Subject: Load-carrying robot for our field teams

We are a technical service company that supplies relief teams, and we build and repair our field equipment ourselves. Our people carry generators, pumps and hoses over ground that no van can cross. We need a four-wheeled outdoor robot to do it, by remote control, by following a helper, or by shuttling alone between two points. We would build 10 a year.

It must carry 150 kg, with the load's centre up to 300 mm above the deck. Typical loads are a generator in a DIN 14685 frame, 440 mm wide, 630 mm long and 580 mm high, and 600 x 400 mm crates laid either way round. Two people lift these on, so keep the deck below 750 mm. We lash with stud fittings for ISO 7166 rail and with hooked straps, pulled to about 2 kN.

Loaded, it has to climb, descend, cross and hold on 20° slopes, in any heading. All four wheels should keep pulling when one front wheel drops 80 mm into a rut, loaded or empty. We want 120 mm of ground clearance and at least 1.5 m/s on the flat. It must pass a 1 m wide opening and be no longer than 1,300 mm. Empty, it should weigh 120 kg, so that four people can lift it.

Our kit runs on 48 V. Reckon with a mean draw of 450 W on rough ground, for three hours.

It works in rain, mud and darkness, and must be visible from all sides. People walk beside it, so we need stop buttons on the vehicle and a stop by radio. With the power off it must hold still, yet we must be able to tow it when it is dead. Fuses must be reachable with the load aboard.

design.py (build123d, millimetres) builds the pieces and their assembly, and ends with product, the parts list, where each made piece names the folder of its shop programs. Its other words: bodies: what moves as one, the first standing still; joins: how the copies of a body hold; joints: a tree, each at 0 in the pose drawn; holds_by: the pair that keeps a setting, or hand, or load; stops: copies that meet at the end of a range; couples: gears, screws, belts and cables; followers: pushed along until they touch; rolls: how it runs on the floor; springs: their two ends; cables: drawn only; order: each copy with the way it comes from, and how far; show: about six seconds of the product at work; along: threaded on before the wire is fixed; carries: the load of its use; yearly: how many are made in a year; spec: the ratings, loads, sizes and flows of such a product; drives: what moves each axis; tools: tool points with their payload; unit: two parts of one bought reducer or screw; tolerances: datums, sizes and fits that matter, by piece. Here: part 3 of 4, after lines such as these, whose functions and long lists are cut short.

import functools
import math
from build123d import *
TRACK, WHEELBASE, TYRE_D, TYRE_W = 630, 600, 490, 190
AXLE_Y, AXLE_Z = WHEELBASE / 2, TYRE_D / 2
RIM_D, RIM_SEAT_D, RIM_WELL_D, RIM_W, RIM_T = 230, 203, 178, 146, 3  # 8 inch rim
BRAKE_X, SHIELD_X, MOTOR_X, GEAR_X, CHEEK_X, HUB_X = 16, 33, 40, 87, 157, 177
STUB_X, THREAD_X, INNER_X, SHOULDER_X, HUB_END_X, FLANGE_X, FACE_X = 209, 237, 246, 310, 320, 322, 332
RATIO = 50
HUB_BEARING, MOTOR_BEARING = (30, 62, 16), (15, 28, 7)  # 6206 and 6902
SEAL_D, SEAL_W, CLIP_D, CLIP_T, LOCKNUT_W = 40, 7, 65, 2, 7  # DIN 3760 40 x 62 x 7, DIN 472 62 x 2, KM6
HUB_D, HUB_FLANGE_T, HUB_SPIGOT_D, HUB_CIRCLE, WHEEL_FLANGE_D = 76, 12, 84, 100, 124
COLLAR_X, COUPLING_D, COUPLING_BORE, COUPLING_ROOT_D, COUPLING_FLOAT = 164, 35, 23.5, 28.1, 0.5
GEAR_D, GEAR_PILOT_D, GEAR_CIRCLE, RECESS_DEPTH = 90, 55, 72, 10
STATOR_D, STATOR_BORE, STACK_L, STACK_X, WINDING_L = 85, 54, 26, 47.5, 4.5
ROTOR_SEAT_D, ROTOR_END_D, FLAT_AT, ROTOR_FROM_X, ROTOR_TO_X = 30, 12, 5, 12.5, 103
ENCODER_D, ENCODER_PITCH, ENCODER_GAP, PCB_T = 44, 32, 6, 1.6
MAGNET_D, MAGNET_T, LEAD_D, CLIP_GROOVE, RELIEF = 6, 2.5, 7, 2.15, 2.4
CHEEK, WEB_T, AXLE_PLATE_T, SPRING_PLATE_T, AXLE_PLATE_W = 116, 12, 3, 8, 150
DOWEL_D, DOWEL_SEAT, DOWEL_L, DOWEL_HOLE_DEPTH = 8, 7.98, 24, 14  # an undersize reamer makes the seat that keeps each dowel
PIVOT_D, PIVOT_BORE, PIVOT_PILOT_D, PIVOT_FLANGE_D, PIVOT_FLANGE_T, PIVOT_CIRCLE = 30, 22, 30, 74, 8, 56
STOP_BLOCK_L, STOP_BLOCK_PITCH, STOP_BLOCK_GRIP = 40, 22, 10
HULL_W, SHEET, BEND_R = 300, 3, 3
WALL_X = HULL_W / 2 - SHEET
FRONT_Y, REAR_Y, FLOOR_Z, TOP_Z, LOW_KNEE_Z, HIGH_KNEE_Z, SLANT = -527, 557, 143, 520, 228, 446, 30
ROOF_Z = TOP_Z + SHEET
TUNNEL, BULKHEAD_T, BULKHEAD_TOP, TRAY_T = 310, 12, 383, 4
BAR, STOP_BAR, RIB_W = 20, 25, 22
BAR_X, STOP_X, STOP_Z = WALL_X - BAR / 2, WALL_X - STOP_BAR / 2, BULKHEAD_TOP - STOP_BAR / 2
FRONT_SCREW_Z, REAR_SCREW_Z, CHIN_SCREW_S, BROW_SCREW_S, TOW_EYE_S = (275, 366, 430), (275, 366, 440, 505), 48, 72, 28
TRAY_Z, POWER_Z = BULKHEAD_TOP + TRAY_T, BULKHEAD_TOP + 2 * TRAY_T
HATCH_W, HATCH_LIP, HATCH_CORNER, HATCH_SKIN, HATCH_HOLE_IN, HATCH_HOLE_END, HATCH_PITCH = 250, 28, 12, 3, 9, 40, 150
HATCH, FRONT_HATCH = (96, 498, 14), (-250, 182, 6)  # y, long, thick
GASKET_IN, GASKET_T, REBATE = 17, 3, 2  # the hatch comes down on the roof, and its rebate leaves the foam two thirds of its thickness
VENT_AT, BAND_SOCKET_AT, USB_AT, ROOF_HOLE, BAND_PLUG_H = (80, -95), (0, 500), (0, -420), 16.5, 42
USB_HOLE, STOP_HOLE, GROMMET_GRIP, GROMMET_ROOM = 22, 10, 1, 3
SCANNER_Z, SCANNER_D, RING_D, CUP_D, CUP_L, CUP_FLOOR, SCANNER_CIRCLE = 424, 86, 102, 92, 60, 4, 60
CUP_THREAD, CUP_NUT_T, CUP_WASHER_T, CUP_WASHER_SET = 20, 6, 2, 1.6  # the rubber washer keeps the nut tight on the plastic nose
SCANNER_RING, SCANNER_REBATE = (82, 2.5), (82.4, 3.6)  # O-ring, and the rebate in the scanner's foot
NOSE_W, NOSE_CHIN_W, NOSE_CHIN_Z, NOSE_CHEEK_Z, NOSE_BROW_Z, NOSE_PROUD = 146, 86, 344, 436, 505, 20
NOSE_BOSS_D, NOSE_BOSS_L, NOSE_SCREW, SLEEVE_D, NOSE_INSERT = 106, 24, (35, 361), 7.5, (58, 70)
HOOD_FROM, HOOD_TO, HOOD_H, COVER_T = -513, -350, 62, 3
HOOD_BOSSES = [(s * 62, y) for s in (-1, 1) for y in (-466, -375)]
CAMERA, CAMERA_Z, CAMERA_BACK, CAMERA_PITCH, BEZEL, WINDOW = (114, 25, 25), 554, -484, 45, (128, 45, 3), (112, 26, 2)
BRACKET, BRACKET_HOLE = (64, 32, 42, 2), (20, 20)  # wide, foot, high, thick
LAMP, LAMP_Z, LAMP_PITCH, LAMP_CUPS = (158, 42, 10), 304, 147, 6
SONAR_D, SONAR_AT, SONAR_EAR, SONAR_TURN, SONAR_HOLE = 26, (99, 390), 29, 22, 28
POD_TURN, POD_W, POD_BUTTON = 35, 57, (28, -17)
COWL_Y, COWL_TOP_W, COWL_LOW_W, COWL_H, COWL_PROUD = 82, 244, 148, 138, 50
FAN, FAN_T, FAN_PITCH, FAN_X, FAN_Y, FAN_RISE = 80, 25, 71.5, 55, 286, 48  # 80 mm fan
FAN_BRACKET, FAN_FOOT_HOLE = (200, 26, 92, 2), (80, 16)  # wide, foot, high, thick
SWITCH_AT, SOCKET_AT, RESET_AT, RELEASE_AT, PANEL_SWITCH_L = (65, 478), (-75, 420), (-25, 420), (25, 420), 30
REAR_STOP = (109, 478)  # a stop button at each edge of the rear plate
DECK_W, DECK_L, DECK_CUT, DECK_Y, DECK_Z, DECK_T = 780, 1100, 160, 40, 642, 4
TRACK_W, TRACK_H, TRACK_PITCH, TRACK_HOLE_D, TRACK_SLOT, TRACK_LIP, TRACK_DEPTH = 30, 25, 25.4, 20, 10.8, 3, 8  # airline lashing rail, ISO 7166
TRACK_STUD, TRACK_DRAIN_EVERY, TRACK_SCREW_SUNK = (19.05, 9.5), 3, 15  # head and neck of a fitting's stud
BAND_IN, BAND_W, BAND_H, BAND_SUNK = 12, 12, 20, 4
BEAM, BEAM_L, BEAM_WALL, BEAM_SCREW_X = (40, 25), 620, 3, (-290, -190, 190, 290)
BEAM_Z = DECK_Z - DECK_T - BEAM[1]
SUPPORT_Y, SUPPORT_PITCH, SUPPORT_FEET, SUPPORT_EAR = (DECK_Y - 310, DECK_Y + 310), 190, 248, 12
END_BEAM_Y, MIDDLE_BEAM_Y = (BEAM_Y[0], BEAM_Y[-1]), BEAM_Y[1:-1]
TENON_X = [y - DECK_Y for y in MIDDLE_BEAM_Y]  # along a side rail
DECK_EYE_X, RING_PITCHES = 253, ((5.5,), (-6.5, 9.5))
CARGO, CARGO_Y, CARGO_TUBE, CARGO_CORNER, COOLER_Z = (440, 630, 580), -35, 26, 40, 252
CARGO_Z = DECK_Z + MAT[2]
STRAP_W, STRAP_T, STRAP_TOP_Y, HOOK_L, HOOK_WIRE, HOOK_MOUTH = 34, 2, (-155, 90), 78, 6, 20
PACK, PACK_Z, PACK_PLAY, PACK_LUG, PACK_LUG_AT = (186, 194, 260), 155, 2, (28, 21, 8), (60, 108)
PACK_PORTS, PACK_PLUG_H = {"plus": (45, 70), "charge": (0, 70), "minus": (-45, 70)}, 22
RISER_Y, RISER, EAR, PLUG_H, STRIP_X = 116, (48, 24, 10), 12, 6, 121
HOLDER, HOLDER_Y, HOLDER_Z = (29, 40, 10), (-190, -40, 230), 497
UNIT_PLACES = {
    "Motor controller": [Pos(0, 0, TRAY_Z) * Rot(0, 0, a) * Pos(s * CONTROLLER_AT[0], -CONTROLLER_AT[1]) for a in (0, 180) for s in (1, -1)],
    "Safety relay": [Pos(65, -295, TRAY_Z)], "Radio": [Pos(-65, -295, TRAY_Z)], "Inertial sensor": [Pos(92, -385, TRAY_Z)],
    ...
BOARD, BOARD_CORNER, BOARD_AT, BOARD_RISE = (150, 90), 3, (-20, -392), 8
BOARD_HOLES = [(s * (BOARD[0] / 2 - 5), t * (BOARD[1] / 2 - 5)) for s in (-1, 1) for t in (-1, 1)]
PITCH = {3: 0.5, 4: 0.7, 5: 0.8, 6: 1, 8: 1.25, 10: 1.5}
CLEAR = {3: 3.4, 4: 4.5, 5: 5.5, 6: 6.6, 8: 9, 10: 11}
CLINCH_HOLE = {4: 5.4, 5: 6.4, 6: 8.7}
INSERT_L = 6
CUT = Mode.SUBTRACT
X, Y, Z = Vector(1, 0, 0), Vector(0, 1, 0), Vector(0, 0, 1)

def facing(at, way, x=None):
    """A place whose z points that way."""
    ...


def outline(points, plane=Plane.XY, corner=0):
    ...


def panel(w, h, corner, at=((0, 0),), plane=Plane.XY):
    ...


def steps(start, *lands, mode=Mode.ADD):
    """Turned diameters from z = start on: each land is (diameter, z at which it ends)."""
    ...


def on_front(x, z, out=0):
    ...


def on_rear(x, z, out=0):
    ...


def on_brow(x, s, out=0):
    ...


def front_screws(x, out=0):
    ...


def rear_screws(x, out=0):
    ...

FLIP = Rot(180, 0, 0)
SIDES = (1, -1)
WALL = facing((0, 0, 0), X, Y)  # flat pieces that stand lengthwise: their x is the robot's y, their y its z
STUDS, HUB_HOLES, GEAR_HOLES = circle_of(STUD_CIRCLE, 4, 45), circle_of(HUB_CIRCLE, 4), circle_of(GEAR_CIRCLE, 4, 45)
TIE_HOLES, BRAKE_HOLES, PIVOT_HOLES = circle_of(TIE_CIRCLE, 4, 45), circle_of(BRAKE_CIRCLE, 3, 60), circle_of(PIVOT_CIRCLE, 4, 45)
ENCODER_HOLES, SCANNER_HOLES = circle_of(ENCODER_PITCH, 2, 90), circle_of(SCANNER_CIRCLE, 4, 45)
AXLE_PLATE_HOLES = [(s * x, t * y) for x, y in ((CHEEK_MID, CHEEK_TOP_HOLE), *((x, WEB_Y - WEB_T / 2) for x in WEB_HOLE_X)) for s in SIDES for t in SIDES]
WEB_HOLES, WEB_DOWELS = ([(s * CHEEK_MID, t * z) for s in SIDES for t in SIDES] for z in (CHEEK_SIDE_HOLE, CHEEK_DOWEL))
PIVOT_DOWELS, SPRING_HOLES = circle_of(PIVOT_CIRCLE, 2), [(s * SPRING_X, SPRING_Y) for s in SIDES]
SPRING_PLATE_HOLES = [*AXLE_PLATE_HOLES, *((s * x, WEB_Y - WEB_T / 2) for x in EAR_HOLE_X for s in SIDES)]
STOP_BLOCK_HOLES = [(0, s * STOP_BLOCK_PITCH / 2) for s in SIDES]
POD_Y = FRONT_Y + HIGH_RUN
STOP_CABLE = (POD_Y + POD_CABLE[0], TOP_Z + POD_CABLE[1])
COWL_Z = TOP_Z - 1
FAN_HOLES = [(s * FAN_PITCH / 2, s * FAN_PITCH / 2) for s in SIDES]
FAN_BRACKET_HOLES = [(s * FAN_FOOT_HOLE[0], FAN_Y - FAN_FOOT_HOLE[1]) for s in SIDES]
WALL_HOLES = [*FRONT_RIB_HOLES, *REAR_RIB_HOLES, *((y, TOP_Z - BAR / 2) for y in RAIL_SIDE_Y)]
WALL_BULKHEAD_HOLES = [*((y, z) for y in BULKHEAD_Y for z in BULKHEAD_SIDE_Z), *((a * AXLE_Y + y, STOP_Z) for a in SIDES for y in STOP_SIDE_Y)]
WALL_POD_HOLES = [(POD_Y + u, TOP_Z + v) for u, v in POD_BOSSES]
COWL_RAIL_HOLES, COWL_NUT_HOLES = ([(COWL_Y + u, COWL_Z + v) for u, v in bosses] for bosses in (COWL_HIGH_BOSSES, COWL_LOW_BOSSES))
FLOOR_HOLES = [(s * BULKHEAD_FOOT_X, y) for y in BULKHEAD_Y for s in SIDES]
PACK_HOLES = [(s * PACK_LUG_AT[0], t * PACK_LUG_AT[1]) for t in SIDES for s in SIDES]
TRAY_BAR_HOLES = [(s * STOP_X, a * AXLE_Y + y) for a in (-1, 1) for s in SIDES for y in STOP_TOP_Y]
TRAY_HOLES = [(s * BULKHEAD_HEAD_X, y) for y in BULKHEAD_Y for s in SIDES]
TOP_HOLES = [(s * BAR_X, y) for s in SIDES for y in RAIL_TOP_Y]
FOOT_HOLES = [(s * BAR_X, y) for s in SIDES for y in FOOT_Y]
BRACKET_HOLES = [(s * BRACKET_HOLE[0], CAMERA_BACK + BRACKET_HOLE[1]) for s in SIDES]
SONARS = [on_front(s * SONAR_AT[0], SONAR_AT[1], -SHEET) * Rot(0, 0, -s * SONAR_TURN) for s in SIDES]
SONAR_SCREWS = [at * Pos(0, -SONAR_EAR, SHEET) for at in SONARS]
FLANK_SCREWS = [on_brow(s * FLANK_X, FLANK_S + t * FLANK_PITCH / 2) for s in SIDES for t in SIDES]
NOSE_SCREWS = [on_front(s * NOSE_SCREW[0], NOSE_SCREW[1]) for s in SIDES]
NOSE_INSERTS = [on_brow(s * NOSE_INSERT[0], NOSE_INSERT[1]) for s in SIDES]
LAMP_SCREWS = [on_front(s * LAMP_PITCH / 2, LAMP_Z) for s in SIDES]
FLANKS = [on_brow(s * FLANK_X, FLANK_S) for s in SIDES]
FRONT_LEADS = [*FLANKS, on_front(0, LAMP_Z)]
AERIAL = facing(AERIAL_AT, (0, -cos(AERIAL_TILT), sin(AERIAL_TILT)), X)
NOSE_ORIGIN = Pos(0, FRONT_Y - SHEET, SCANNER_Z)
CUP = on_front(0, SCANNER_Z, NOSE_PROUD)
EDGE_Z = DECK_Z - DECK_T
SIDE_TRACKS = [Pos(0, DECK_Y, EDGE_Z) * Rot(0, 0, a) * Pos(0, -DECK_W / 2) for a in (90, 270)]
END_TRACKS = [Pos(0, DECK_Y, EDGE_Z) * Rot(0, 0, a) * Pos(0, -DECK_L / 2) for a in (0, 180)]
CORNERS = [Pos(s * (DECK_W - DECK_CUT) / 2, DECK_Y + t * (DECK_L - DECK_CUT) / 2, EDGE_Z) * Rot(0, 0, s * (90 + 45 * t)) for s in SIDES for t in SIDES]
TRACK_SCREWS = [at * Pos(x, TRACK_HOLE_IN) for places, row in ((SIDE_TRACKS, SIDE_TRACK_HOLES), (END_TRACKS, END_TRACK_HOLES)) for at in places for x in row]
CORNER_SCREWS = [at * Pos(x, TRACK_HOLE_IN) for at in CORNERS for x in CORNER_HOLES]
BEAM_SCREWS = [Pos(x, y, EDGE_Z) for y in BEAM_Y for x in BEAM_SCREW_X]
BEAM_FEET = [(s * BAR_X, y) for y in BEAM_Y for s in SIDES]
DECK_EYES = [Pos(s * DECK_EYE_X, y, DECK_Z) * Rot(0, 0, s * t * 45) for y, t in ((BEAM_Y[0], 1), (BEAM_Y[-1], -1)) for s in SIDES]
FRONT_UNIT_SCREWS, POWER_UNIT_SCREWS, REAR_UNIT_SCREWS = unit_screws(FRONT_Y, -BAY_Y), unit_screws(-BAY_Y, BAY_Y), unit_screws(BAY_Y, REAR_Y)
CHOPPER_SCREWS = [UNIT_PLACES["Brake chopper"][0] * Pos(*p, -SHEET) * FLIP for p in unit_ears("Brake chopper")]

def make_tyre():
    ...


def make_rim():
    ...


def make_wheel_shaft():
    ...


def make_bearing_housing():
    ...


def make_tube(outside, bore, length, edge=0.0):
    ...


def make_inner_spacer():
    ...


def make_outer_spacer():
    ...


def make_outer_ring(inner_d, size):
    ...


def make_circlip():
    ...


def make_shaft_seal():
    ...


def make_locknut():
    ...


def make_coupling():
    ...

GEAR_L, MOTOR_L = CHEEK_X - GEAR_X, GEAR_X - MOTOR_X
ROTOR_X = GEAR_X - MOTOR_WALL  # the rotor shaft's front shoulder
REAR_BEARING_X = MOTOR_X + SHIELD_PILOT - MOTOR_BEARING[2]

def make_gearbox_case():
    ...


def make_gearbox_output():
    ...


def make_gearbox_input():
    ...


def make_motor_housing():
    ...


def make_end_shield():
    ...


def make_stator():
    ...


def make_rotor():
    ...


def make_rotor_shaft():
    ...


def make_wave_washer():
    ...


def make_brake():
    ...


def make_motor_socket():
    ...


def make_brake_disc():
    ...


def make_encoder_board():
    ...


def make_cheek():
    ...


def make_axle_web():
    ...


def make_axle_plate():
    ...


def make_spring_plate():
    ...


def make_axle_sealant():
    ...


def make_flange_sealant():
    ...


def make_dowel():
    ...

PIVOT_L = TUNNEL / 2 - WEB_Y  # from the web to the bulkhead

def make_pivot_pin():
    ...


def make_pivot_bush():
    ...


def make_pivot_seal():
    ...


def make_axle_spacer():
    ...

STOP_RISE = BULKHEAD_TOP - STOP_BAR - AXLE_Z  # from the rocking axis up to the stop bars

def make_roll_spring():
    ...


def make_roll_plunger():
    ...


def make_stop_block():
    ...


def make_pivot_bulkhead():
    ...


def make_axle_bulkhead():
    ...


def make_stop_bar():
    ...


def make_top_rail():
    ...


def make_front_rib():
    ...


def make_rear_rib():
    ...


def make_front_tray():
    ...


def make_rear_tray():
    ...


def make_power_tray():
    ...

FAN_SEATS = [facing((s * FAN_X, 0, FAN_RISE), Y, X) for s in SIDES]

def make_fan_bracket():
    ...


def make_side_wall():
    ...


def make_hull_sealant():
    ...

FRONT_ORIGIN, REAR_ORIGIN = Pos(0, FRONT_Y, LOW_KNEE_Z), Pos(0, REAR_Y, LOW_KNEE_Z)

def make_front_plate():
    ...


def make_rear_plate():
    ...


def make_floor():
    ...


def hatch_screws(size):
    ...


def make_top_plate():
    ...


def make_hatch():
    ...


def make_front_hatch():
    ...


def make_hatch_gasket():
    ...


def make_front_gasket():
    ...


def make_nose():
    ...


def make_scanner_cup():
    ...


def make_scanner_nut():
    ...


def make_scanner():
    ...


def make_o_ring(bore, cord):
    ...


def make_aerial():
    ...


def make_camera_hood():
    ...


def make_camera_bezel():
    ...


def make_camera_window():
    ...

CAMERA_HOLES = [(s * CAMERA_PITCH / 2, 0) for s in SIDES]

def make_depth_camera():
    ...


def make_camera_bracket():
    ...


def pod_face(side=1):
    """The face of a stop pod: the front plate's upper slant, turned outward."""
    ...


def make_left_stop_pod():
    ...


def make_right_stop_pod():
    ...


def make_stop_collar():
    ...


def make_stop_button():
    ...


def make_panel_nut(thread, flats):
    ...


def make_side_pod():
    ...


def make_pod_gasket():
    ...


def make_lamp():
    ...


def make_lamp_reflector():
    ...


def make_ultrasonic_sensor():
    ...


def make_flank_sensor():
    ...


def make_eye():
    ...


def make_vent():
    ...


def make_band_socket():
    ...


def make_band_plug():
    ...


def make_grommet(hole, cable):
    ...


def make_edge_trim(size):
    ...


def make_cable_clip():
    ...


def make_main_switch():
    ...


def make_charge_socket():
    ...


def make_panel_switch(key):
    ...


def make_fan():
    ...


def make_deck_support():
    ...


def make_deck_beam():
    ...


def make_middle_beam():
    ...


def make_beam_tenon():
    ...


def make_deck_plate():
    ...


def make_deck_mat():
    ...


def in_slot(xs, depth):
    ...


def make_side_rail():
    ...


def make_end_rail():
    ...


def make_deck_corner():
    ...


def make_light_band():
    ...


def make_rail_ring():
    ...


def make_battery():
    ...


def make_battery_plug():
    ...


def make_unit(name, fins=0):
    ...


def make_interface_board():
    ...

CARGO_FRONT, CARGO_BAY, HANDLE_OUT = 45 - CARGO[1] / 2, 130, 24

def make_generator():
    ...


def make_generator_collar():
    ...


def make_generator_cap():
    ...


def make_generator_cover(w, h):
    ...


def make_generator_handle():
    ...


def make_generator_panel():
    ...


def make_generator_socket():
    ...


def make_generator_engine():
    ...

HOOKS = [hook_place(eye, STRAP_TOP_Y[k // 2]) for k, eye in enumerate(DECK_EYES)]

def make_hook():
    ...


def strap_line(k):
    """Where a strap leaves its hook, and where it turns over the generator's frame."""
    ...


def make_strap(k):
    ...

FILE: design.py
def ratchet_place(k):
    low, top = strap_line(k)
    along = Vector(top.X - 0.7 - low.X, 0, top.Z - low.Z + 5).normalized()
    out, height = Vector(along.Z, 0, -along.X), 0.7 * (top.Z - low.Z)
    at = Vector(low.X, 0, low.Z - 5) + along * ((height + 5) / along.Z) + out * STRAP_T + Y * (low.Y + (top.Y - low.Y) * height / (top.Z - low.Z - 14))
    return facing(at, out, along / along.Z + Y * ((top.Y - low.Y) / (top.Z - low.Z - 14)))


def make_ratchet():
    with BuildPart() as part:
        extrude(outline([(-60, 0), (60, 0), (60, 12), (-10, 28), (-44, 28), (-60, 12)], Plane.XZ, 4), 22, both=True)
        extrude(panel(130, STRAP_W + 3, 0, plane=Plane.XY.offset(3)), 30, mode=CUT)
        for x, z, r in ((-27, 16, 9), (48, 8, 4), (12, 14, 4)):
            with Locations((x, 0, z)):
                Cylinder(r, 42, rotation=(90, 0, 0))
    return part.part


def make_strap_tail():
    with BuildPart() as part:  # the loose end of the rear strap
        with BuildSketch(Plane.XY):
            with BuildLine():
                lead = Line((0, 0), (-24, 0))
                fall = JernArc(lead @ 1, lead % 1, 260, -29)
                PolarLine(fall @ 1, 250, direction=fall % 1)
            trace(line_width=STRAP_W)
        extrude(amount=STRAP_T, dir=Z)
    return part.part


# ======== Standard parts
def make_screw(head, d, length):
    """head: "cap" ISO 4762, "button" ISO 7380 or "flat" ISO 10642."""
    flats = {3: 2, 4: 2.5, 5: 3, 6: 4, 8: 5}[d] if head != "cap" else {3: 2.5, 4: 3, 5: 4, 6: 5, 8: 6}[d]
    top = {"cap": d, "button": 0.55 * d, "flat": 0}[head]
    with BuildPart() as part:
        if head == "cap":
            steps(-length, (d, 0), ({3: 5.5, 4: 7, 5: 8.5, 6: 10, 8: 13}[d], top))
            chamfer(part.edges().sort_by(Axis.Z)[-1], d / 10)
        elif head == "flat":
            revolve(outline([(0, 0), (1.12 * d, 0), (d / 2, -0.62 * d), (d / 2, -length), (0, -length)], Plane.XZ), Axis.Z)
        else:
            r = {3: 5.7, 4: 7.6, 5: 9.5, 6: 10.5, 8: 14}[d] / 2
            with BuildSketch(Plane.XZ):
                with BuildLine():
                    Polyline((0.42 * d, top), (0, top), (0, -length), (d / 2, -length), (d / 2, 0), (r, 0), (r, top * 0.15))
                    RadiusArc((r, top * 0.15), (0.42 * d, top), -1.2 * r)
                make_face()
            revolve(axis=Axis.Z)
        with BuildSketch(Plane.XY.offset(top)):
            RegularPolygon(flats / 2, 6, major_radius=False)
        extrude(amount=-0.35 * d, mode=CUT)
    return part.part


def make_lock_nut(d, flats, hexagon, height):
    with BuildPart() as part:
        with BuildSketch():
            RegularPolygon(flats / 2, 6, major_radius=False)
        extrude(amount=hexagon)
        steps(hexagon, (flats - 1, height))
        steps(0, (d, height), mode=CUT)
    return part.part


def make_clinch_nut(d):
    body, high = {4: (7.9, 2), 5: (8.7, 2), 6: (11, 4)}[d]
    with BuildPart() as part:
        steps(-0.9, (CLINCH_HOLE[d], 0), (body, high))
        steps(-0.9, (d, high), mode=CUT)
    return part.part


def make_insert(d, length):
    with BuildPart() as part:
        steps(-length, (d + 1, 0))
        steps(-length, (d, 0), mode=CUT)
    return part.part


def make_rod(d, low, high):
    with BuildPart() as part:
        steps(low, (d, high))
    return part.part


# ======== Where the copies stand
AXLES = [Pos(0, -AXLE_Y, AXLE_Z), Pos(0, AXLE_Y, AXLE_Z) * Rot(0, 0, 180)]
WHEELS = ["front left", "front right", "rear right", "rear left"]
DRIVES = [axle * Rot(0, turn, 0) * WALL for axle in AXLES for turn in (0, 180)]  # z runs out along the axle, x toward the middle bay
WEBS = [axle * facing((0, s * CHEEK / 2, 0), Y * s, X * -s) for axle in AXLES for s in SIDES]
BULKHEADS = [web * Pos(0, 0, WEB_T + PIVOT_L) for web in WEBS]
SPRING_PLATES = [AXLES[0] * Rot(0, turn, 0) * Pos(0, 0, -CHEEK / 2 - SPRING_PLATE_T) for turn in (0, 180)]
SPRING_PLATE_SCREWS = [at * Pos(*p) * FLIP for at in SPRING_PLATES for p in SPRING_PLATE_HOLES]
PLATE_SCREWS = [AXLES[1] * turn * Pos(*p, CHEEK / 2 + AXLE_PLATE_T) for turn in (FLIP, Pos()) for p in AXLE_PLATE_HOLES]
PLUNGERS = [AXLES[0] * Pos(*p) for p in SPRING_HOLES]
STOP_BLOCKS = [Pos(s * STOP_X, -AXLE_Y, AXLE_Z + STOP_RISE) * Rot(0, 0, 90 - 90 * s) for s in SIDES]
STOP_BARS = [Pos(s * STOP_X, y, STOP_Z) for s in SIDES for y in (-AXLE_Y, AXLE_Y)]
PODS = [Pos(s * HULL_W / 2, POD_Y, TOP_Z) for s in SIDES]
BUTTONS = [pod * pod_face(s).location * Pos(s * POD_BUTTON[0], POD_BUTTON[1]) for s, pod in zip(SIDES, PODS)]
REAR_STOPS = [on_rear(s * REAR_STOP[0], REAR_STOP[1]) for s in SIDES]
CAMERA_AT = facing((0, CAMERA_BACK, CAMERA_Z), -Y, X)
BEZEL_AT = facing((0, HOOD_FROM + 1, CAMERA_Z), -Y, X)
BOARD_PLACE = Pos(*BOARD_AT, TRAY_Z + BOARD_RISE)
FAN_BRACKET_AT = Pos(0, FAN_Y, TRAY_Z)
FANS = [FAN_BRACKET_AT * at for at in FAN_SEATS]
FAN_SCREWS = [at * Pos(*p, FAN_T) for at in FANS for p in FAN_HOLES]
SIDE_PODS = [facing((s * HULL_W / 2, COWL_Y, COWL_Z), X * s, Y * s) for s in SIDES]
VENT = Pos(*VENT_AT, ROOF_Z + HATCH[2])
RAIL_RINGS = [rail * facing((s * k * TRACK_PITCH, 0, -TRACK_H / 2), -Y, X)
              for rail, s, row in ((END_TRACKS[0], 1, RING_PITCHES[0]), (SIDE_TRACKS[0], 1, RING_PITCHES[1]), (SIDE_TRACKS[1], -1, RING_PITCHES[1])) for k in row]
CARGO_AT = Pos(0, CARGO_Y, CARGO_Z)
SINK = Pos(0, 0, DECK_T - 0.1)


def on_drives(x, points=((0, 0),), turn=Pos()):
    return [drive * Pos(*p, x) * turn for drive in DRIVES for p in points]


def on_walls(points, out=0, turn=Pos()):
    return [facing((s * (HULL_W / 2 + out), *p), X * s) * turn for s in SIDES for p in points]


def along_walls(inner, thickness):
    """A flat piece on each side, with its inner face that far from the middle."""
    return [Pos(x, 0, 0) * WALL for x in (inner, -inner - thickness)]


def level(points, z, turn=Pos()):
    return [Pos(*p, z) * turn for p in points]


def behind(places, depth=SHEET):
    return [at * Pos(0, 0, -depth) * FLIP for at in places]


def on_cargo(x, z, out=0):
    return CARGO_AT * facing((x, CARGO_FRONT - out, z), -Y, X)


if __name__ == "__main__":
    tyre, rim, dowel = make_tyre(), make_rim(), make_dowel()
    wheel_shaft, bearing_housing, coupling = make_wheel_shaft(), make_bearing_housing(), make_coupling()
    hub_inner, hub_outer = make_tube(40.4, HUB_BEARING[0], HUB_BEARING[2], 0.6), make_outer_ring(40.4, HUB_BEARING)
    motor_inner, motor_outer = make_tube(19.2, MOTOR_BEARING[0], MOTOR_BEARING[2], 0.3), make_outer_ring(19.2, MOTOR_BEARING)
    inner_spacer, outer_spacer, circlip, shaft_seal, locknut = make_inner_spacer(), make_outer_spacer(), make_circlip(), make_shaft_seal(), make_locknut()
    gearbox_case, gearbox_output, gearbox_input = make_gearbox_case(), make_gearbox_output(), make_gearbox_input()
    motor_housing, end_shield, stator, rotor, rotor_shaft = make_motor_housing(), make_end_shield(), make_stator(), make_rotor(), make_rotor_shaft()
    brake, brake_disc, encoder_board, motor_socket = make_brake(), make_brake_disc(), make_encoder_board(), make_motor_socket()
    nose_sleeve, cover_sleeve = make_tube(SLEEVE_D, CLEAR[5], NOSE_PROUD), make_tube(SLEEVE_D, CLEAR[5], COWL_PROUD)
    wave_washer, board_spacer, magnet = make_wave_washer(), make_tube(6, 3.2, ENCODER_GAP), make_rod(MAGNET_D, 0, MAGNET_T)
    cheek, axle_web, axle_plate, spring_plate = make_cheek(), make_axle_web(), make_axle_plate(), make_spring_plate()

    roll_spring, roll_plunger, stop_block, axle_sealant, flange_sealant = make_roll_spring(), make_roll_plunger(), make_stop_block(), make_axle_sealant(), make_flange_sealant()
    pivot_pin, pivot_bush, pivot_seal, axle_spacer = make_pivot_pin(), make_pivot_bush(), make_pivot_seal(), make_axle_spacer()
    pivot_bulkhead, axle_bulkhead, stop_bar, top_rail = make_pivot_bulkhead(), make_axle_bulkhead(), make_stop_bar(), make_top_rail()
    side_wall, front_rib, rear_rib, side_pod, fan = make_side_wall(), make_front_rib(), make_rear_rib(), make_side_pod(), make_fan()
    pod_gasket, sensor_seal, battery_plug, contactor = make_pod_gasket(), make_tube(SONAR_HOLE + 0.4, SONAR_D, SHEET), make_battery_plug(), make_unit("Contactor")
    stop_collar, stop_button, ultrasonic_sensor, flank_sensor = make_stop_collar(), make_stop_button(), make_ultrasonic_sensor(), make_flank_sensor()
    deck_support, deck_beam, side_rail, end_rail, deck_corner = make_deck_support(), make_deck_beam(), make_side_rail(), make_end_rail(), make_deck_corner()
    middle_beam, beam_tenon = make_middle_beam(), make_beam_tenon()
    eye, rail_ring, hook, ratchet, handle = make_eye(), make_rail_ring(), make_hook(), make_ratchet(), make_generator_handle()
    riser_trim, cable_clip, stop_grommet = make_edge_trim(RISER), make_cable_clip(), make_grommet(STOP_HOLE, 3)
    controller, panel_nut, gland_nut = make_unit("Motor controller", 11), make_panel_nut(22, 26), make_panel_nut(16, 20)
    m3x6, m3x8, m3x12, m4x8, m4x10, m4x12, m4x30 = (make_screw("button", *s) for s in ((3, 6), (3, 8), (3, 12), (4, 8), (4, 10), (4, 12), (4, 30)))
    m5x12, m5x20, m5x25, m5x55, m5x60, m6x16 = (make_screw("button", *s) for s in ((5, 12), (5, 20), (5, 25), (5, 55), (5, 60), (6, 16)))
    m4x25, m4x65, m6x20, m6x25, m8x20, m8x30, m8x110 = (make_screw("cap", *s) for s in ((4, 25), (4, 65), (6, 20), (6, 25), (8, 20), (8, 30), (8, 110)))
    edge_screw, deck_screw, stud, standoff = make_screw("flat", 5, 12), make_screw("flat", 5, 16), make_rod(10, -26, 0), make_tube(4.2, 3, TRAY_T + BOARD_RISE)
    wheel_nut, eye_nut, deck_nut, chopper_nut = make_lock_nut(10, 16, 8.4, 11.4), make_lock_nut(8, 13, 6.8, 9.2), make_lock_nut(5, 8, 4.7, 6.2), make_lock_nut(4, 7, 3.2, 5)
    clinch4, clinch5, clinch6, insert4, insert5 = make_clinch_nut(4), make_clinch_nut(5), make_clinch_nut(6), make_insert(4, INSERT_L), make_insert(5, 8)
    hub_seats = [drive * Pos(0, 0, x) for drive in DRIVES for x in (INNER_X, SHOULDER_X - HUB_BEARING[2])]
    motor_seats = [drive * Pos(0, 0, x) for drive in DRIVES for x in (ROTOR_X, REAR_BEARING_X)]
    encoder_x = BRAKE_X - ENCODER_GAP - PCB_T
    assembly = Compound(children=[
        Pos(0, 0, FLOOR_Z - SHEET) * make_floor(),  # Floor-1
        *[at * m6x16 for at in level(FLOOR_HOLES, FLOOR_Z - SHEET, FLIP)],  # Floor screw, thread lock
        *[at * pivot_bulkhead for at in BULKHEADS[:2]],  # Pivot bulkhead
        *[at * axle_bulkhead for at in BULKHEADS[2:]],  # Axle bulkhead
        *[at * pivot_bush for at in BULKHEADS[:2]],  # Pivot bush
        *[at * Pos(0, 0, WEB_T) * pivot_pin for at in WEBS[:2]],  # Pivot pin
        *[at * pivot_seal for at in BULKHEADS[:2]],  # Pivot seal
        *[at * Pos(*p, WEB_T + PIVOT_FLANGE_T) * m8x20 for at in WEBS[:2] for p in PIVOT_HOLES],  # Pivot screw, thread lock
        *[at * Pos(0, 0, WEB_T) * axle_spacer for at in WEBS[2:]],  # Axle spacer
        *[at * Pos(*p, BULKHEAD_T) * m8x110 for at in BULKHEADS[2:] for p in PIVOT_HOLES],  # Axle bolt, thread lock
        *[at * Pos(*p, DOWEL_L) * dowel for at in WEBS[2:] for p in PIVOT_DOWELS],  # Spacer dowel
        *[at * Pos(*p, BULKHEAD_T) * dowel for at in BULKHEADS[2:] for p in PIVOT_DOWELS],  # Bulkhead dowel
        *[at * axle_web for at in WEBS],  # Axle web
        *[at * Pos(*p, WEB_T) * m6x25 for at in WEBS for p in WEB_HOLES],  # Web screw, thread lock
        *[at * Pos(*p, WEB_T) * dowel for at in WEBS for p in WEB_DOWELS],  # Cheek dowel
        *[at * spring_plate for at in SPRING_PLATES],  # Spring plate
        *[at * m6x20 for at in SPRING_PLATE_SCREWS],  # Spring plate screw, thread lock
        *[AXLES[1] * Pos(0, 0, z) * axle_plate for z in (-CHEEK / 2 - AXLE_PLATE_T, CHEEK / 2)],  # Axle plate
        *[at * m6x16 for at in PLATE_SCREWS],  # Axle plate screw, thread lock
        *[at * Pos(0, 0, -CHEEK / 2) * roll_spring for at in PLUNGERS],  # Roll spring
        *[at * roll_plunger for at in PLUNGERS],  # Roll plunger
        *[at * axle_sealant for at in AXLES],  # Axle sealant
        *[at * flange_sealant for at in (*(web * Pos(0, 0, WEB_T) for web in WEBS), *(face * FLIP for face in BULKHEADS[2:]))],  # Flange sealant
        *[at * cheek for at in on_drives(CHEEK_X)],  # Axle cheek
        *[at * gearbox_case for at in on_drives(CHEEK_X)],  # Gearbox case
        *[at * gearbox_output for at in on_drives(CHEEK_X)],  # Gearbox output
        *[at * gearbox_input for at in on_drives(CHEEK_X)],  # Gearbox input
        *[at * m6x20 for at in on_drives(HUB_X - RECESS_DEPTH, GEAR_HOLES)],  # Gearbox screw, thread lock
        *[at * motor_housing for at in on_drives(GEAR_X)],  # Motor housing
        *[at * stator for at in on_drives(STACK_X)],  # Motor stator
        *[at * rotor for at in on_drives(STACK_X - 1)],  # Motor rotor
        *[at * rotor_shaft for at in on_drives(ROTOR_X)],  # Rotor shaft
        *[at * motor_inner for at in motor_seats],  # Motor bearing inner ring
        *[at * motor_outer for at in motor_seats],  # Motor bearing outer ring
        *[at * wave_washer for at in on_drives(ROTOR_X + MOTOR_BEARING[2])],  # Wave washer
        *[at * end_shield for at in on_drives(SHIELD_X)],  # End shield
        *[at * motor_socket for at in on_drives(SHIELD_X)],  # Motor socket
        *[at * m4x65 for at in on_drives(SHIELD_X, TIE_HOLES, FLIP)],  # Tie screw
        *[at * brake for at in on_drives(BRAKE_X)],  # Brake
        *[at * brake_disc for at in on_drives(BRAKE_X)],  # Brake disc
        *[at * m4x25 for at in on_drives(BRAKE_X, BRAKE_HOLES, FLIP)],  # Brake screw, thread lock
        *[at * magnet for at in on_drives(ROTOR_FROM_X)],  # Encoder magnet
        *[at * board_spacer for at in on_drives(BRAKE_X - ENCODER_GAP, ENCODER_HOLES)],  # Encoder spacer
        *[at * encoder_board for at in on_drives(encoder_x)],  # Encoder board
        *[at * m3x12 for at in on_drives(encoder_x, ENCODER_HOLES, FLIP)],  # Encoder screw, thread lock
        *[at * coupling for at in on_drives(COLLAR_X + COUPLING_FLOAT)],  # Coupling
        *[at * bearing_housing for at in on_drives(HUB_X)],  # Bearing housing
        *[at * m8x30 for at in on_drives(HUB_X + HUB_FLANGE_T, HUB_HOLES)],  # Housing screw, thread lock
        *[at * hub_inner for at in hub_seats],  # Wheel bearing inner ring
        *[at * hub_outer for at in hub_seats],  # Wheel bearing outer ring
        *[at * inner_spacer for at in on_drives(INNER_X + HUB_BEARING[2])],  # Inner spacer
        *[at * outer_spacer for at in on_drives(INNER_X + HUB_BEARING[2])],  # Outer spacer
        *[at * circlip for at in on_drives(SHOULDER_X + 0.1)],  # Circlip
        *[at * shaft_seal for at in on_drives(HUB_END_X - SEAL_W)],  # Shaft seal
        *[at * wheel_shaft for at in on_drives(SHOULDER_X)],  # Wheel shaft
        *[at * locknut for at in on_drives(INNER_X - LOCKNUT_W)],  # Locknut, thread lock
        *[at * stud for at in on_drives(FLANGE_X + 26, STUDS)],  # Wheel stud, thread lock
        *[at * rim for at in on_drives(TRACK / 2)],  # Rim
        *[at * tyre for at in on_drives(TRACK / 2)],  # Tyre
        *[at * wheel_nut for at in on_drives(FACE_X + RIM_T, STUDS)],  # Wheel nut
        Pos(0, 0, PACK_Z) * make_battery(),  # Battery-1
        *[at * battery_plug for at in level(PACK_PORTS.values(), PACK_Z + PACK[2])],  # Battery plug
        *[at * m6x20 for at in level(PACK_HOLES, POWER_Z + PACK_LUG[2])],  # Battery screw, thread lock
        *[at * clinch6 for at in level(PACK_HOLES, TRAY_Z, FLIP)],  # Battery nut
        Pos(0, 0, BULKHEAD_TOP) * make_front_tray(),  # Front tray-1
        Pos(0, 0, BULKHEAD_TOP) * make_rear_tray(),  # Rear tray-1
        Pos(0, 0, TRAY_Z) * make_power_tray(),  # Power tray-1
        *[Pos(0, s * RISER_Y, TRAY_Z) * riser_trim for s in SIDES],  # Riser trim
        *[at * m6x16 for at in level(TRAY_BAR_HOLES, TRAY_Z)],  # Bar screw, thread lock
        *[Pos(x, y, POWER_Z if abs(y) < AXLE_Y else TRAY_Z) * m6x16 for x, y in TRAY_HOLES],  # Tray screw, thread lock
        *[at * controller for at in UNIT_PLACES["Motor controller"]],  # Motor controller
        UNIT_PLACES["Safety relay"][0] * make_unit("Safety relay"),  # Safety relay-1
        UNIT_PLACES["Radio"][0] * make_unit("Radio"),  # Radio-1
        UNIT_PLACES["Inertial sensor"][0] * make_unit("Inertial sensor"),  # Inertial sensor-1
        UNIT_PLACES["Computer"][0] * make_unit("Computer", 14),  # Computer-1
        UNIT_PLACES["Converter"][0] * make_unit("Converter", 14),  # Converter-1
        UNIT_PLACES["Brake chopper"][0] * make_unit("Brake chopper", 20),  # Brake chopper-1
        *[at * m4x12 for at in CHOPPER_SCREWS],  # Chopper screw
        *[at * chopper_nut for at in behind(CHOPPER_SCREWS, SHEET + 3)],  # Chopper nut
        UNIT_PLACES["Fuse holder"][0] * make_unit("Fuse holder"),  # Fuse holder-1
        *[at * contactor for at in UNIT_PLACES["Contactor"]],  # Contactor
        UNIT_PLACES["Release battery"][0] * make_unit("Release battery"),  # Release battery-1
        UNIT_PLACES["Bus block"][0] * make_unit("Bus block"),  # Bus block-1
        *[at * Pos(0, 0, 3) * m4x8 for at in FRONT_UNIT_SCREWS + POWER_UNIT_SCREWS + REAR_UNIT_SCREWS],  # Unit screw, thread lock
        *[BOARD_PLACE * Pos(*p, -TRAY_T - BOARD_RISE) * standoff for p in BOARD_HOLES],  # Standoff
        BOARD_PLACE * make_interface_board(),  # Interface board-1
        *[BOARD_PLACE * Pos(*p, PCB_T) * m3x8 for p in BOARD_HOLES],  # Board screw
        *[at * side_wall for at in along_walls(WALL_X, SHEET)],  # Side wall
        *[at * front_rib for at in along_walls(WALL_X - BAR, BAR)],  # Front rib
        *[at * rear_rib for at in along_walls(WALL_X - BAR, BAR)],  # Rear rib
        *[Pos(s * BAR_X, 0, TOP_Z - BAR / 2) * top_rail for s in SIDES],  # Top rail
        *[Pos(s * (WALL_X - BAR), y, HOLDER_Z) * Rot(0, 0, 90 - 90 * s) * cable_clip for s in SIDES for y in HOLDER_Y],  # Cable clip
        *[at * stop_grommet for at in on_walls([STOP_CABLE], 0, FLIP)],  # Stop grommet
        *[at * stop_bar for at in STOP_BARS],  # Stop bar
        *[at * stop_block for at in STOP_BLOCKS],  # Stop block
        *[at * Pos(*p, -STOP_BLOCK_GRIP) * FLIP * m6x25 for at in STOP_BLOCKS for p in STOP_BLOCK_HOLES],  # Block screw, thread lock
        *[at * m6x16 for at in on_walls(WALL_HOLES)],  # Wall screw, thread lock
        *[at * m6x16 for at in on_walls(WALL_BULKHEAD_HOLES)],  # Bulkhead screw, thread lock
        FAN_BRACKET_AT * make_fan_bracket(),  # Fan bracket-1
        *[at * m4x8 for at in level(FAN_BRACKET_HOLES, TRAY_Z + FAN_BRACKET[3])],  # Fan bracket screw, thread lock
        *[at * fan for at in FANS],  # Fan
        *[at * m4x30 for at in FAN_SCREWS],  # Fan screw, thread lock
        *[at * clinch4 for at in behind(FAN_SCREWS, FAN_T + FAN_BRACKET[3])],  # Fan nut
        *[at * side_pod for at in SIDE_PODS],  # Side pod
        *[at * Pos(0, 0, REBATE - GASKET_T) * pod_gasket for at in SIDE_PODS],  # Pod gasket
        *[at * cover_sleeve for at in on_walls(COWL_RAIL_HOLES + COWL_NUT_HOLES)],  # Cover sleeve
        *[at * m5x60 for at in on_walls(COWL_RAIL_HOLES, COWL_PROUD)],  # Cover screw, nylon patch
        *[at * m5x55 for at in on_walls(COWL_NUT_HOLES, COWL_PROUD)],  # Low cover screw, nylon patch
        *[at * clinch5 for at in on_walls(COWL_NUT_HOLES, -SHEET, FLIP)],  # Cover nut
        PODS[0] * make_left_stop_pod(),  # Left stop pod-1
        PODS[1] * make_right_stop_pod(),  # Right stop pod-1
        *[at * insert4 for at in on_walls(WALL_POD_HOLES, 0, FLIP)],  # Pod insert
        *[at * m4x10 for at in on_walls(WALL_POD_HOLES, -SHEET, FLIP)],  # Pod screw
        *[at * stop_collar for at in BUTTONS + REAR_STOPS],  # Stop switch
        *[at * stop_button for at in BUTTONS + REAR_STOPS],  # Stop button
        *[at * panel_nut for at in behind(BUTTONS, COVER_T) + behind(REAR_STOPS)],  # Stop switch nut
        FRONT_ORIGIN * make_front_plate(),  # Front plate-1
        *[at * m6x16 for s in SIDES for at in front_screws(s * BAR_X)],  # Front screw, thread lock
        *[on_brow(s * BAR_X, TOW_EYE_S) * Rot(0, 0, 90) * eye for s in SIDES],  # Towing eye
        NOSE_ORIGIN * make_nose(),  # Nose-1
        *[at * nose_sleeve for at in NOSE_SCREWS],  # Nose sleeve
        *[at * Pos(0, 0, NOSE_PROUD) * m5x25 for at in NOSE_SCREWS],  # Nose screw
        *[at * clinch5 for at in behind(NOSE_SCREWS)],  # Nose nut
        *[at * FLIP * insert4 for at in NOSE_INSERTS],  # Nose insert
        *[at * m4x10 for at in behind(NOSE_INSERTS)],  # Nose back screw
        CUP * make_scanner_cup(),  # Scanner cup-1
        CUP * Pos(0, 0, -NOSE_PROUD - NOSE_BOSS_L - CUP_WASHER_T) * make_tube(NOSE_BOSS_D, CUP_D + 0.5, CUP_WASHER_T),  # Scanner washer-1
        CUP * Pos(0, 0, -NOSE_PROUD - NOSE_BOSS_L - CUP_WASHER_SET - CUP_NUT_T) * make_scanner_nut(),  # Scanner nut-1
        CUP * Pos(0, 0, CUP_FLOOR - CUP_L) * make_scanner(),  # Laser scanner-1
        CUP * Pos(0, 0, CUP_FLOOR - CUP_L + SCANNER_REBATE[1] / 2) * make_o_ring(*SCANNER_RING),  # Scanner seal-1
        *[CUP * Pos(*p, -CUP_L) * FLIP * m4x10 for p in SCANNER_HOLES],  # Scanner screw
        AERIAL * make_aerial(),  # Aerial-1
        on_front(0, LAMP_Z) * make_lamp(),  # Lamp-1
        on_front(0, LAMP_Z, LAMP[2] - 4) * make_lamp_reflector(),  # Lamp reflector-1
        *[at * m4x10 for at in behind(LAMP_SCREWS)],  # Lamp screw
        *[at * ultrasonic_sensor for at in SONARS],  # Ultrasonic sensor
        *[at * sensor_seal for at in SONARS],  # Sensor seal
        *[at * FLIP * stop_grommet for at in FRONT_LEADS],  # Lead grommet
        *[at * m3x8 for at in SONAR_SCREWS],  # Sensor screw
        *[at * flank_sensor for at in FLANKS],  # Flank sensor
        *[at * Pos(0, 0, 4) * m4x10 for at in FLANK_SCREWS],  # Flank screw
        *[at * clinch4 for at in behind(FLANK_SCREWS)],  # Flank nut
        REAR_ORIGIN * make_rear_plate(),  # Rear plate-1
        *[at * m6x16 for s in SIDES for at in rear_screws(s * BAR_X)],  # Rear screw, thread lock
        on_rear(*SWITCH_AT) * make_main_switch(),  # Main switch-1
        on_rear(*SOCKET_AT) * make_charge_socket(),  # Charging socket-1
        on_rear(*RESET_AT) * make_panel_switch(key=False),  # Reset button-1
        on_rear(*RELEASE_AT) * make_panel_switch(key=True),  # Release switch-1
        *[at * panel_nut for at in (on_rear(*SWITCH_AT), *behind([on_rear(*p) for p in (SOCKET_AT, RESET_AT, RELEASE_AT)]))],  # Panel nut
        Pos(0, 0, TOP_Z) * make_top_plate(),  # Top plate-1
        *[at * m6x16 for at in level(TOP_HOLES, ROOF_Z)],  # Top screw, thread lock
        Pos(0, CAMERA_BACK, ROOF_Z) * make_camera_bracket(),  # Camera bracket-1
        *[at * clinch4 for at in level(BRACKET_HOLES, ROOF_Z + BRACKET[3])],  # Bracket nut
        CAMERA_AT * make_depth_camera(),  # Depth camera-1
        *[at * m3x6 for at in behind([CAMERA_AT * Pos(*p) for p in CAMERA_HOLES], BRACKET[3])],  # Camera screw
        Pos(0, HOOD_FROM, ROOF_Z) * make_camera_hood(),  # Camera hood-1
        BEZEL_AT * make_camera_bezel(),  # Camera bezel-1
        BEZEL_AT * make_camera_window(),  # Camera window-1
        *[at * insert4 for at in level(HOOD_BOSSES, ROOF_Z, FLIP)],  # Hood insert
        *[at * m4x10 for at in level(BRACKET_HOLES + HOOD_BOSSES, TOP_Z, FLIP)],  # Hood screw
        Pos(*USB_AT, TOP_Z) * make_grommet(USB_HOLE, 4),  # Grommet-1
        Pos(*BAND_SOCKET_AT, ROOF_Z) * make_band_socket(),  # Band socket-1
        Pos(*BAND_SOCKET_AT, ROOF_Z) * make_band_plug(),  # Band plug-1
        VENT * make_vent(),  # Vent-1
        *[at * gland_nut for at in (*behind([Pos(*BAND_SOCKET_AT, ROOF_Z)]), *behind([VENT], HATCH_SKIN))],  # Gland nut
        make_hull_sealant(),  # Hull sealant-1
        Pos(0, HATCH[0], ROOF_Z + REBATE - GASKET_T) * make_hatch_gasket(),  # Hatch gasket-1
        Pos(0, FRONT_HATCH[0], ROOF_Z + REBATE - GASKET_T) * make_front_gasket(),  # Front gasket-1
        Pos(0, HATCH[0], ROOF_Z) * make_hatch(),  # Hatch-1
        Pos(0, FRONT_HATCH[0], ROOF_Z) * make_front_hatch(),  # Front hatch-1
        *[at * clinch5 for at in level(hatch_screws(HATCH) + hatch_screws(FRONT_HATCH), TOP_Z, FLIP)],  # Hatch nut
        *[at * m5x20 for at in level(hatch_screws(HATCH), ROOF_Z + HATCH[2])],  # Hatch screw, thread lock
        *[at * m5x12 for at in level(hatch_screws(FRONT_HATCH), ROOF_Z + FRONT_HATCH[2])],  # Front hatch screw, thread lock
        *[Pos(0, y, ROOF_Z) * Rot(0, 0, turn) * at * deck_support for y, turn in zip(SUPPORT_Y, (180, 0)) for at in along_walls(WALL_X - BAR, BAR)],  # Deck support
        *[at * m8x30 for at in level(FOOT_HOLES, ROOF_Z + SUPPORT_EAR)],  # Support screw, thread lock
        *[Pos(0, y, BEAM_Z) * deck_beam for y in END_BEAM_Y],  # Deck beam
        *[Pos(0, y, BEAM_Z) * middle_beam for y in MIDDLE_BEAM_Y],  # Middle beam
        *[at * m8x20 for at in level(BEAM_FEET, BEAM_Z + BEAM_WALL)],  # Beam screw, thread lock
        Pos(0, DECK_Y, EDGE_Z) * make_deck_plate(),  # Deck plate-1
        *[at * side_rail for at in SIDE_TRACKS],  # Side lashing rail
        *[rail * facing((x, TRACK_W, -TRACK_H / 2), Y, X) * beam_tenon for rail in SIDE_TRACKS for x in TENON_X],  # Beam tenon
        *[rail * at * m6x25 for rail in SIDE_TRACKS for at in in_slot(TENON_X, TRACK_SCREW_SUNK)],  # Tenon screw, thread lock
        *[at * end_rail for at in END_TRACKS],  # End lashing rail
        *[rail * at * m6x25 for rail in END_TRACKS for at in in_slot((-BAR_X, BAR_X), TRACK_SCREW_SUNK)],  # Horn screw, thread lock
        *[at * deck_corner for at in CORNERS],  # Deck corner
        *[at * insert5 for at in CORNER_SCREWS],  # Corner insert
        *[at * SINK * edge_screw for at in TRACK_SCREWS + CORNER_SCREWS],  # Edge screw, thread lock
        *[at * SINK * deck_screw for at in BEAM_SCREWS],  # Deck screw
        *[at * deck_nut for at in behind(BEAM_SCREWS, BEAM_WALL)],  # Deck nut
        Pos(0, DECK_Y, EDGE_Z - TRACK_H + BAND_SUNK - BAND_H) * make_light_band(),  # Light band-1
        Pos(0, DECK_Y, DECK_Z) * make_deck_mat(),  # Deck mat-1
        *[at * eye for at in DECK_EYES],  # Lashing eye
        *[at * eye_nut for at in behind(DECK_EYES, DECK_T + BEAM_WALL)],  # Eye nut
        *[at * rail_ring for at in RAIL_RINGS],  # Rail ring
        CARGO_AT * make_generator(),  # Generator-1
        on_cargo(0, COOLER_Z) * make_generator_collar(),  # Generator collar-1
        on_cargo(0, COOLER_Z, 25) * make_generator_cap(),  # Generator cap-1
        on_cargo(106, 470) * make_generator_cover(108, 108),  # Generator upper cover-1
        on_cargo(-143, 160) * make_generator_cover(56, 66),  # Generator lower cover-1
        *[CARGO_AT * Pos(s * 164, CARGO_FRONT - HANDLE_OUT, 124) * handle for s in SIDES],  # Generator handle
        CARGO_AT * Pos(CARGO_BAY, -125, 385) * WALL * make_generator_panel(),  # Generator panel-1
        CARGO_AT * Pos(CARGO_BAY + 58, -85, 312) * WALL * make_generator_socket(),  # Generator socket-1
        CARGO_AT * Pos(CARGO_BAY, -125, 150) * WALL * make_generator_engine(),  # Generator engine-1
        *[at * hook for at in HOOKS],  # Strap hook
        Pos(0, 0, strap_line(0)[0].Z) * make_strap(0),  # Front strap-1

        Pos(0, 0, strap_line(1)[0].Z) * make_strap(1),  # Rear strap-1
        *[ratchet_place(k) * ratchet for k in (0, 1)],  # Strap ratchet
        ratchet_place(1) * Pos(-42, 0, 3) * make_strap_tail(),  # Strap tail-1
    ])


# ======== The product
LOCKED = ("Floor screw", "Tray screw", "Bar screw", "Block screw", "Unit screw", "Wall screw", "Bulkhead screw", "Front screw", "Rear screw", "Top screw", "Beam screw", "Axle plate screw",
          "Web screw", "Pivot screw", "Axle bolt", "Gearbox screw", "Housing screw", "Encoder screw", "Brake screw", "Wheel stud", "Battery screw", "Support screw", "Horn screw", "Edge screw",
          "Hatch screw", "Front hatch screw", "Fan screw", "Fan bracket screw", "Spring plate screw", "Tenon screw",
          "Locknut")  # they turn or shake, and have too short a grip to stay tight dry; the lock seals them too
PATCHED = ("Cover screw", "Low cover screw")  # a nylon patch all round locks and seals them, since a liquid lock would crack the printed covers


def called(piece):
    return piece + ", thread lock" * (piece in LOCKED) + ", nylon patch" * (piece in PATCHED)


def names(piece, first, count=1):
    return [f"{called(piece)}-{n + 1}" for n in range(first, first + count)]


def nth(k, *pieces):
    """The k-th set of copies; a piece with several copies in a set is given as (name, count)."""
    return [n for p in pieces for piece, count in [p if isinstance(p, tuple) else (p, 1)] for n in names(piece, k * count, count)]


def put(copies, way=None, travel=40):
    step = {"put": [copies] if isinstance(copies, str) else copies}
    return step if way is None else {**step, "from": [round(v, 5) for v in way], "travel": travel}


def group(name, way, travel, *parts):
    return [{"group": name, "steps": list(parts)}, put("@" + name, way, travel)]


def made(name, material, finish, **more):
    return {name: {"folder": name.lower().replace(" ", "_"), "material": material, "finish": finish, **more}}


def bought(what, *pieces, **more):
    return {called(piece): {"bought": what, **more} for piece in pieces}


def thread(d, start, end, points=((0, 0),), male=False, pitch=None):
    return [{"male": male, "d": d, "pitch": pitch or PITCH[d], "from": [*p, start], "to": [*p, end]} for p in points]


PLATE, BLOCK_ALLOY, PROFILE, FOAM = "aluminium 5052-H32", "aluminium 6061-T6", "aluminium 6063-T6", "foam"  # the foam is closed-cell EPDM
SILVER, DARK, BLUE, BLACK, STEEL = "#c4c4c8 paint", "#2b2b2e paint", "#2440a8 plastic", "black plastic", "stainless steel"
CARGO_BLUE, ORANGE = "#1f35a0 paint", "#f0683a plastic"
WHEEL, GEARBOX = "wheel with block-tread tyre 19 x 7.5-8 on a steel rim, 4 x 100", f"two-stage planetary gearbox {RATIO}:1, size 90, splined shaft, 130 N m rated, 200 N m peak"
MOTOR, BRAKE = "frameless brushless motor 85 x 26 with Hall sensors and thermistor, 48 V 1000 W, 2.7 N m, 3750 rpm", "spring-applied brake 24 V 10 W, 2.4 N m, with socket"
GENERATOR, STOP = "petrol generator 5 kVA in a DIN 14685 frame", "emergency stop switch 22 mm, 2 NC, short body"
LIGHT, STRAP = "LED lamp 24 V 12 W", "ratchet strap 35 mm with hooks"
BATTERY = "LiFePO4 battery pack 48 V 30 Ah with management board, protection, thermistor, fused charging port and latching plugs, sealed"
SONAR, CONNECTOR = "ultrasonic sensor 5 V with sealing sleeve", "circular connector M16, 2 poles, 5 A, IP67"
PIECES = {
    **{k: v for n in ("Floor", "Side wall", "Front plate", "Rear plate", "Top plate", "Front tray", "Rear tray", "Power tray", "Fan bracket", "Camera bracket", "Camera bezel", "Deck plate", "Axle plate")
       for k, v in made(n, PLATE, "aluminium").items()},
    **{k: v for n in ("Pivot bulkhead", "Axle bulkhead", "Axle cheek", "Axle spacer", "Bearing housing", "Outer spacer", "Motor housing", "End shield", "Front rib", "Rear rib", "Top rail",
                      "Stop bar", "Stop block", "Spring plate", "Beam tenon", "Pivot pin", "Hatch", "Front hatch") for k, v in made(n, BLOCK_ALLOY, "aluminium").items()},
    **{k: v for n in ("Nose", "Camera hood", "Left stop pod", "Right stop pod", "Side pod") for k, v in made(n, "ASA", BLUE).items()},
    **made("Axle web", BLOCK_ALLOY, "black anodised aluminium"), **made("Deck support", BLOCK_ALLOY, "black anodised aluminium"), **made("Deck beam", BLOCK_ALLOY, "black anodised aluminium"),
    **made("Middle beam", BLOCK_ALLOY, "black anodised aluminium"), **made("Side lashing rail", PROFILE, "aluminium"), **made("End lashing rail", PROFILE, "aluminium"), **made("Deck corner", "ASA", BLACK),
    **made("Scanner cup", BLOCK_ALLOY, "aluminium", threads=thread(CUP_D, 1 - CUP_L, CUP_THREAD - CUP_L, male=True, pitch=1.5)),
    **made("Scanner nut", BLOCK_ALLOY, "aluminium", threads=thread(CUP_D, 0, CUP_NUT_T, pitch=1.5)),
    **made("Wheel shaft", "alloy steel 42CrMo4", "zinc steel",
           threads=thread(10, FLANGE_X - SHOULDER_X, FACE_X - SHOULDER_X, STUDS) + thread(HUB_BEARING[0], THREAD_X + 1 - SHOULDER_X, INNER_X - 1 - SHOULDER_X, male=True, pitch=1.5)),
    **made("Coupling", "alloy steel 42CrMo4", "blackened steel"), **made("Inner spacer", "steel C45", "blackened steel"),
    **made("Rotor shaft", "stainless steel 303", STEEL), **made("Roll spring", "spring steel", "zinc steel"), **made("Roll plunger", "acetal (POM)", BLACK),
    **made("Deck mat", "rubber EPDM", "black rubber"), **made("Hatch gasket", FOAM, "black rubber"), **made("Front gasket", FOAM, "black rubber"), **made("Pod gasket", FOAM, "black rubber"),
    **made("Camera window", "acrylic", "clear"),
    **made("Interface board", "FR4", "green plastic"), **made("Encoder board", "FR4", "green plastic"),
    **bought(WHEEL, "Tyre", finish="#3a3836 rubber", material="rubber NR", grams=3900), **bought(WHEEL, "Rim", finish=SILVER, material="steel DC01", grams=1700),
    **bought(GEARBOX, "Gearbox case", finish="blackened steel", grams=1750, threads=thread(6, 0, -13, GEAR_HOLES) + thread(4, -GEAR_L, 10 - GEAR_L, TIE_HOLES)),
    **bought(GEARBOX, "Gearbox output", finish="steel", grams=700), **bought(GEARBOX, "Gearbox input", finish="steel", grams=50),
    **bought(MOTOR, "Motor stator", finish="copper", grams=540), **bought(MOTOR, "Motor rotor", finish="steel", grams=230),
    **bought(BRAKE, "Brake", finish="blackened steel", grams=320, threads=thread(3, 0, 7, ENCODER_HOLES)), **bought(BRAKE, "Brake disc", finish="steel", grams=40),
    **bought("BEARING 6902", "Motor bearing inner ring", "Motor bearing outer ring"),
    **bought("sealed ball bearing 6206-2RS, 30 x 62 x 16", "Wheel bearing inner ring", finish="steel", material="bearing steel 100Cr6", grams=65),
    **bought("sealed ball bearing 6206-2RS, 30 x 62 x 16", "Wheel bearing outer ring", finish="steel", material="bearing steel 100Cr6", grams=135),
    **bought("wave washer 21.5 x 27.5 x 0.3 for bearing preload", "Wave washer", finish="steel", material="spring steel", grams=0.6, flexible=True),
    **bought("circlip DIN 472 62 x 2", "Circlip", finish="blackened steel", material="spring steel", grams=11, flexible=True),
    **bought("double-lip shaft seal DIN 3760 40 x 62 x 7", "Shaft seal", finish="black rubber", material="rubber NBR", grams=18),
    **bought("slotted shaft nut DIN 981 KM6, M30 x 1.5", "Locknut", finish="steel", grams=43, threads=thread(HUB_BEARING[0], 0, LOCKNUT_W, pitch=1.5)),
    **bought("motor socket, 3 poles for 40 A and 7 for signals", "Motor socket", finish=BLACK, material="PBT-GF30", grams=10),
    **bought("dowel pin ISO 8735 8 m6 x 24, with a thread to pull it by", "Cheek dowel", "Spacer dowel", "Bulkhead dowel", finish=STEEL, material="stainless steel 420", grams=8.5),
    **bought("flanged bush ISO 3547 30 x 34 x 16, bronze lined with PTFE, maintenance-free", "Pivot bush", finish="bronze", material="phosphor bronze", grams=32),
    **bought("V-ring seal VA-40", "Pivot seal", finish="black rubber", material="rubber NBR", grams=4),
    **{k: v for n, g in (("Hull sealant", 90), ("Axle sealant", 20), ("Flange sealant", 1.3))
       for k, v in bought("neutral-curing silicone sealant, from the cartridge", n, finish="grey rubber", material="silicone", grams=g).items()},
    **bought("compression limiter sleeve 5.5 x 7.5 x 20", "Nose sleeve", finish="brass", material="brass C360", grams=3.5),
    **bought("compression limiter sleeve 5.5 x 7.5 x 50, knurled at one end", "Cover sleeve", finish="brass", material="brass C360", grams=8.7),
    **bought("split sealing grommet for a 22 mm hole in 3 mm sheet", "Grommet", finish="black rubber", material="rubber EPDM", grams=3),
    **bought("sealing grommet for a 10 mm hole in 3 mm sheet", "Stop grommet", "Lead grommet", finish="black rubber", material="rubber EPDM", grams=1),
    **bought("edge trim for 4 mm sheet, cut to length", "Riser trim", finish="black rubber", material="rubber EPDM", grams=6),
    **bought("self-adhesive cable clip 26 x 37", "Cable clip", finish=BLACK, material="PA6", grams=3),
    **bought("flat washer 92.5 x 106 x 2", "Scanner washer", finish="black rubber", material="rubber EPDM", grams=5),
    **bought("ORING 82x2.5", "Scanner seal"), **bought("MAGNET 6x2.5", "Encoder magnet"), **bought("spacer sleeve 3.2 x 6 x 6", "Encoder spacer", finish="aluminium", material=BLOCK_ALLOY, grams=0.4),
    **bought(BATTERY, "Battery", finish=BLACK, grams=13000), **bought(BATTERY, "Battery plug", finish="orange plastic", grams=35),
    **bought("brushless motor controller 48 V 40 A, CAN, with two-channel safe torque off and a separately fed brake output with release input", "Motor controller", finish="#3a5f8a paint", grams=320),
    **bought("two-channel safety relay 24 V with monitored reset, feedback loop and delayed outputs", "Safety relay", finish="yellow plastic", grams=220),
    **bought("buffer battery 24 V 2 Ah, LiFePO4, with charger, protection, thermistor and fuse", "Release battery", finish=BLACK, grams=420),
    **bought("radio receiver 24 V with stop contact", "Radio", finish="#808488 plastic", grams=100), **bought("inertial sensor, USB", "Inertial sensor", finish="orange plastic", grams=40),
    **bought("computer with graphics processor 12 V 60 W", "Computer", finish=DARK, grams=870),
    **bought("DC converter 48 V to 24 V 8 A and 12 V 8 A, each outlet fused", "Converter", finish="aluminium", grams=420),
    **bought("brake chopper with resistor and thermostat, 48 V, 1500 W for 60 s", "Brake chopper", finish="gold", grams=1100),
    **bought("fuse holder 58 V with an 80 A and a 10 A fuse", "Fuse holder", finish="red plastic", grams=110),
    **bought("contactor 48 V 100 A with precharge, mirror contact, 24 V coil and suppressor", "Contactor", finish=BLACK, grams=280),
    **bought("two-pole distribution block 100 A 58 V with blade fuses, 5 x 40 A", "Bus block", finish="#808488 plastic", grams=180),
    **bought("fan 80 mm 24 V 3 W with finger guards", "Fan", finish=BLACK, grams=80),
    **bought("push button 22 mm, 1 NO, IP67", "Reset button", finish="blue plastic", grams=25, threads=thread(22, 0, -10, male=True, pitch=1)),
    **bought("key switch 22 mm, 24 V 5 A, 1 NO and 1 NC, IP67", "Release switch", finish=STEEL, grams=50, threads=thread(22, 0, -10, male=True, pitch=1)),
    **bought(STOP, "Stop switch", finish="yellow plastic", grams=22, threads=thread(22, 0, -10, male=True, pitch=1)), **bought(STOP, "Stop button", finish="red plastic", grams=6),
    **bought("panel nut M22 x 1", "Stop switch nut", "Panel nut", finish=BLACK, grams=3, threads=thread(22, 0, 4, pitch=1)),
    **bought("battery main switch 48 V 100 A with a second pole for 10 A", "Main switch", finish="red plastic", grams=160, threads=thread(22, -SHEET, 10, male=True, pitch=1)),
    **bought("charging socket 58 V 15 A with cap", "Charging socket", finish=BLACK, grams=45, threads=thread(22, 0, -24, male=True, pitch=1)),
    **bought("3D dome laser scanner 24 V 12 W, Ethernet", "Laser scanner", finish=BLACK, grams=450, threads=thread(4, 0, 8, SCANNER_HOLES)),
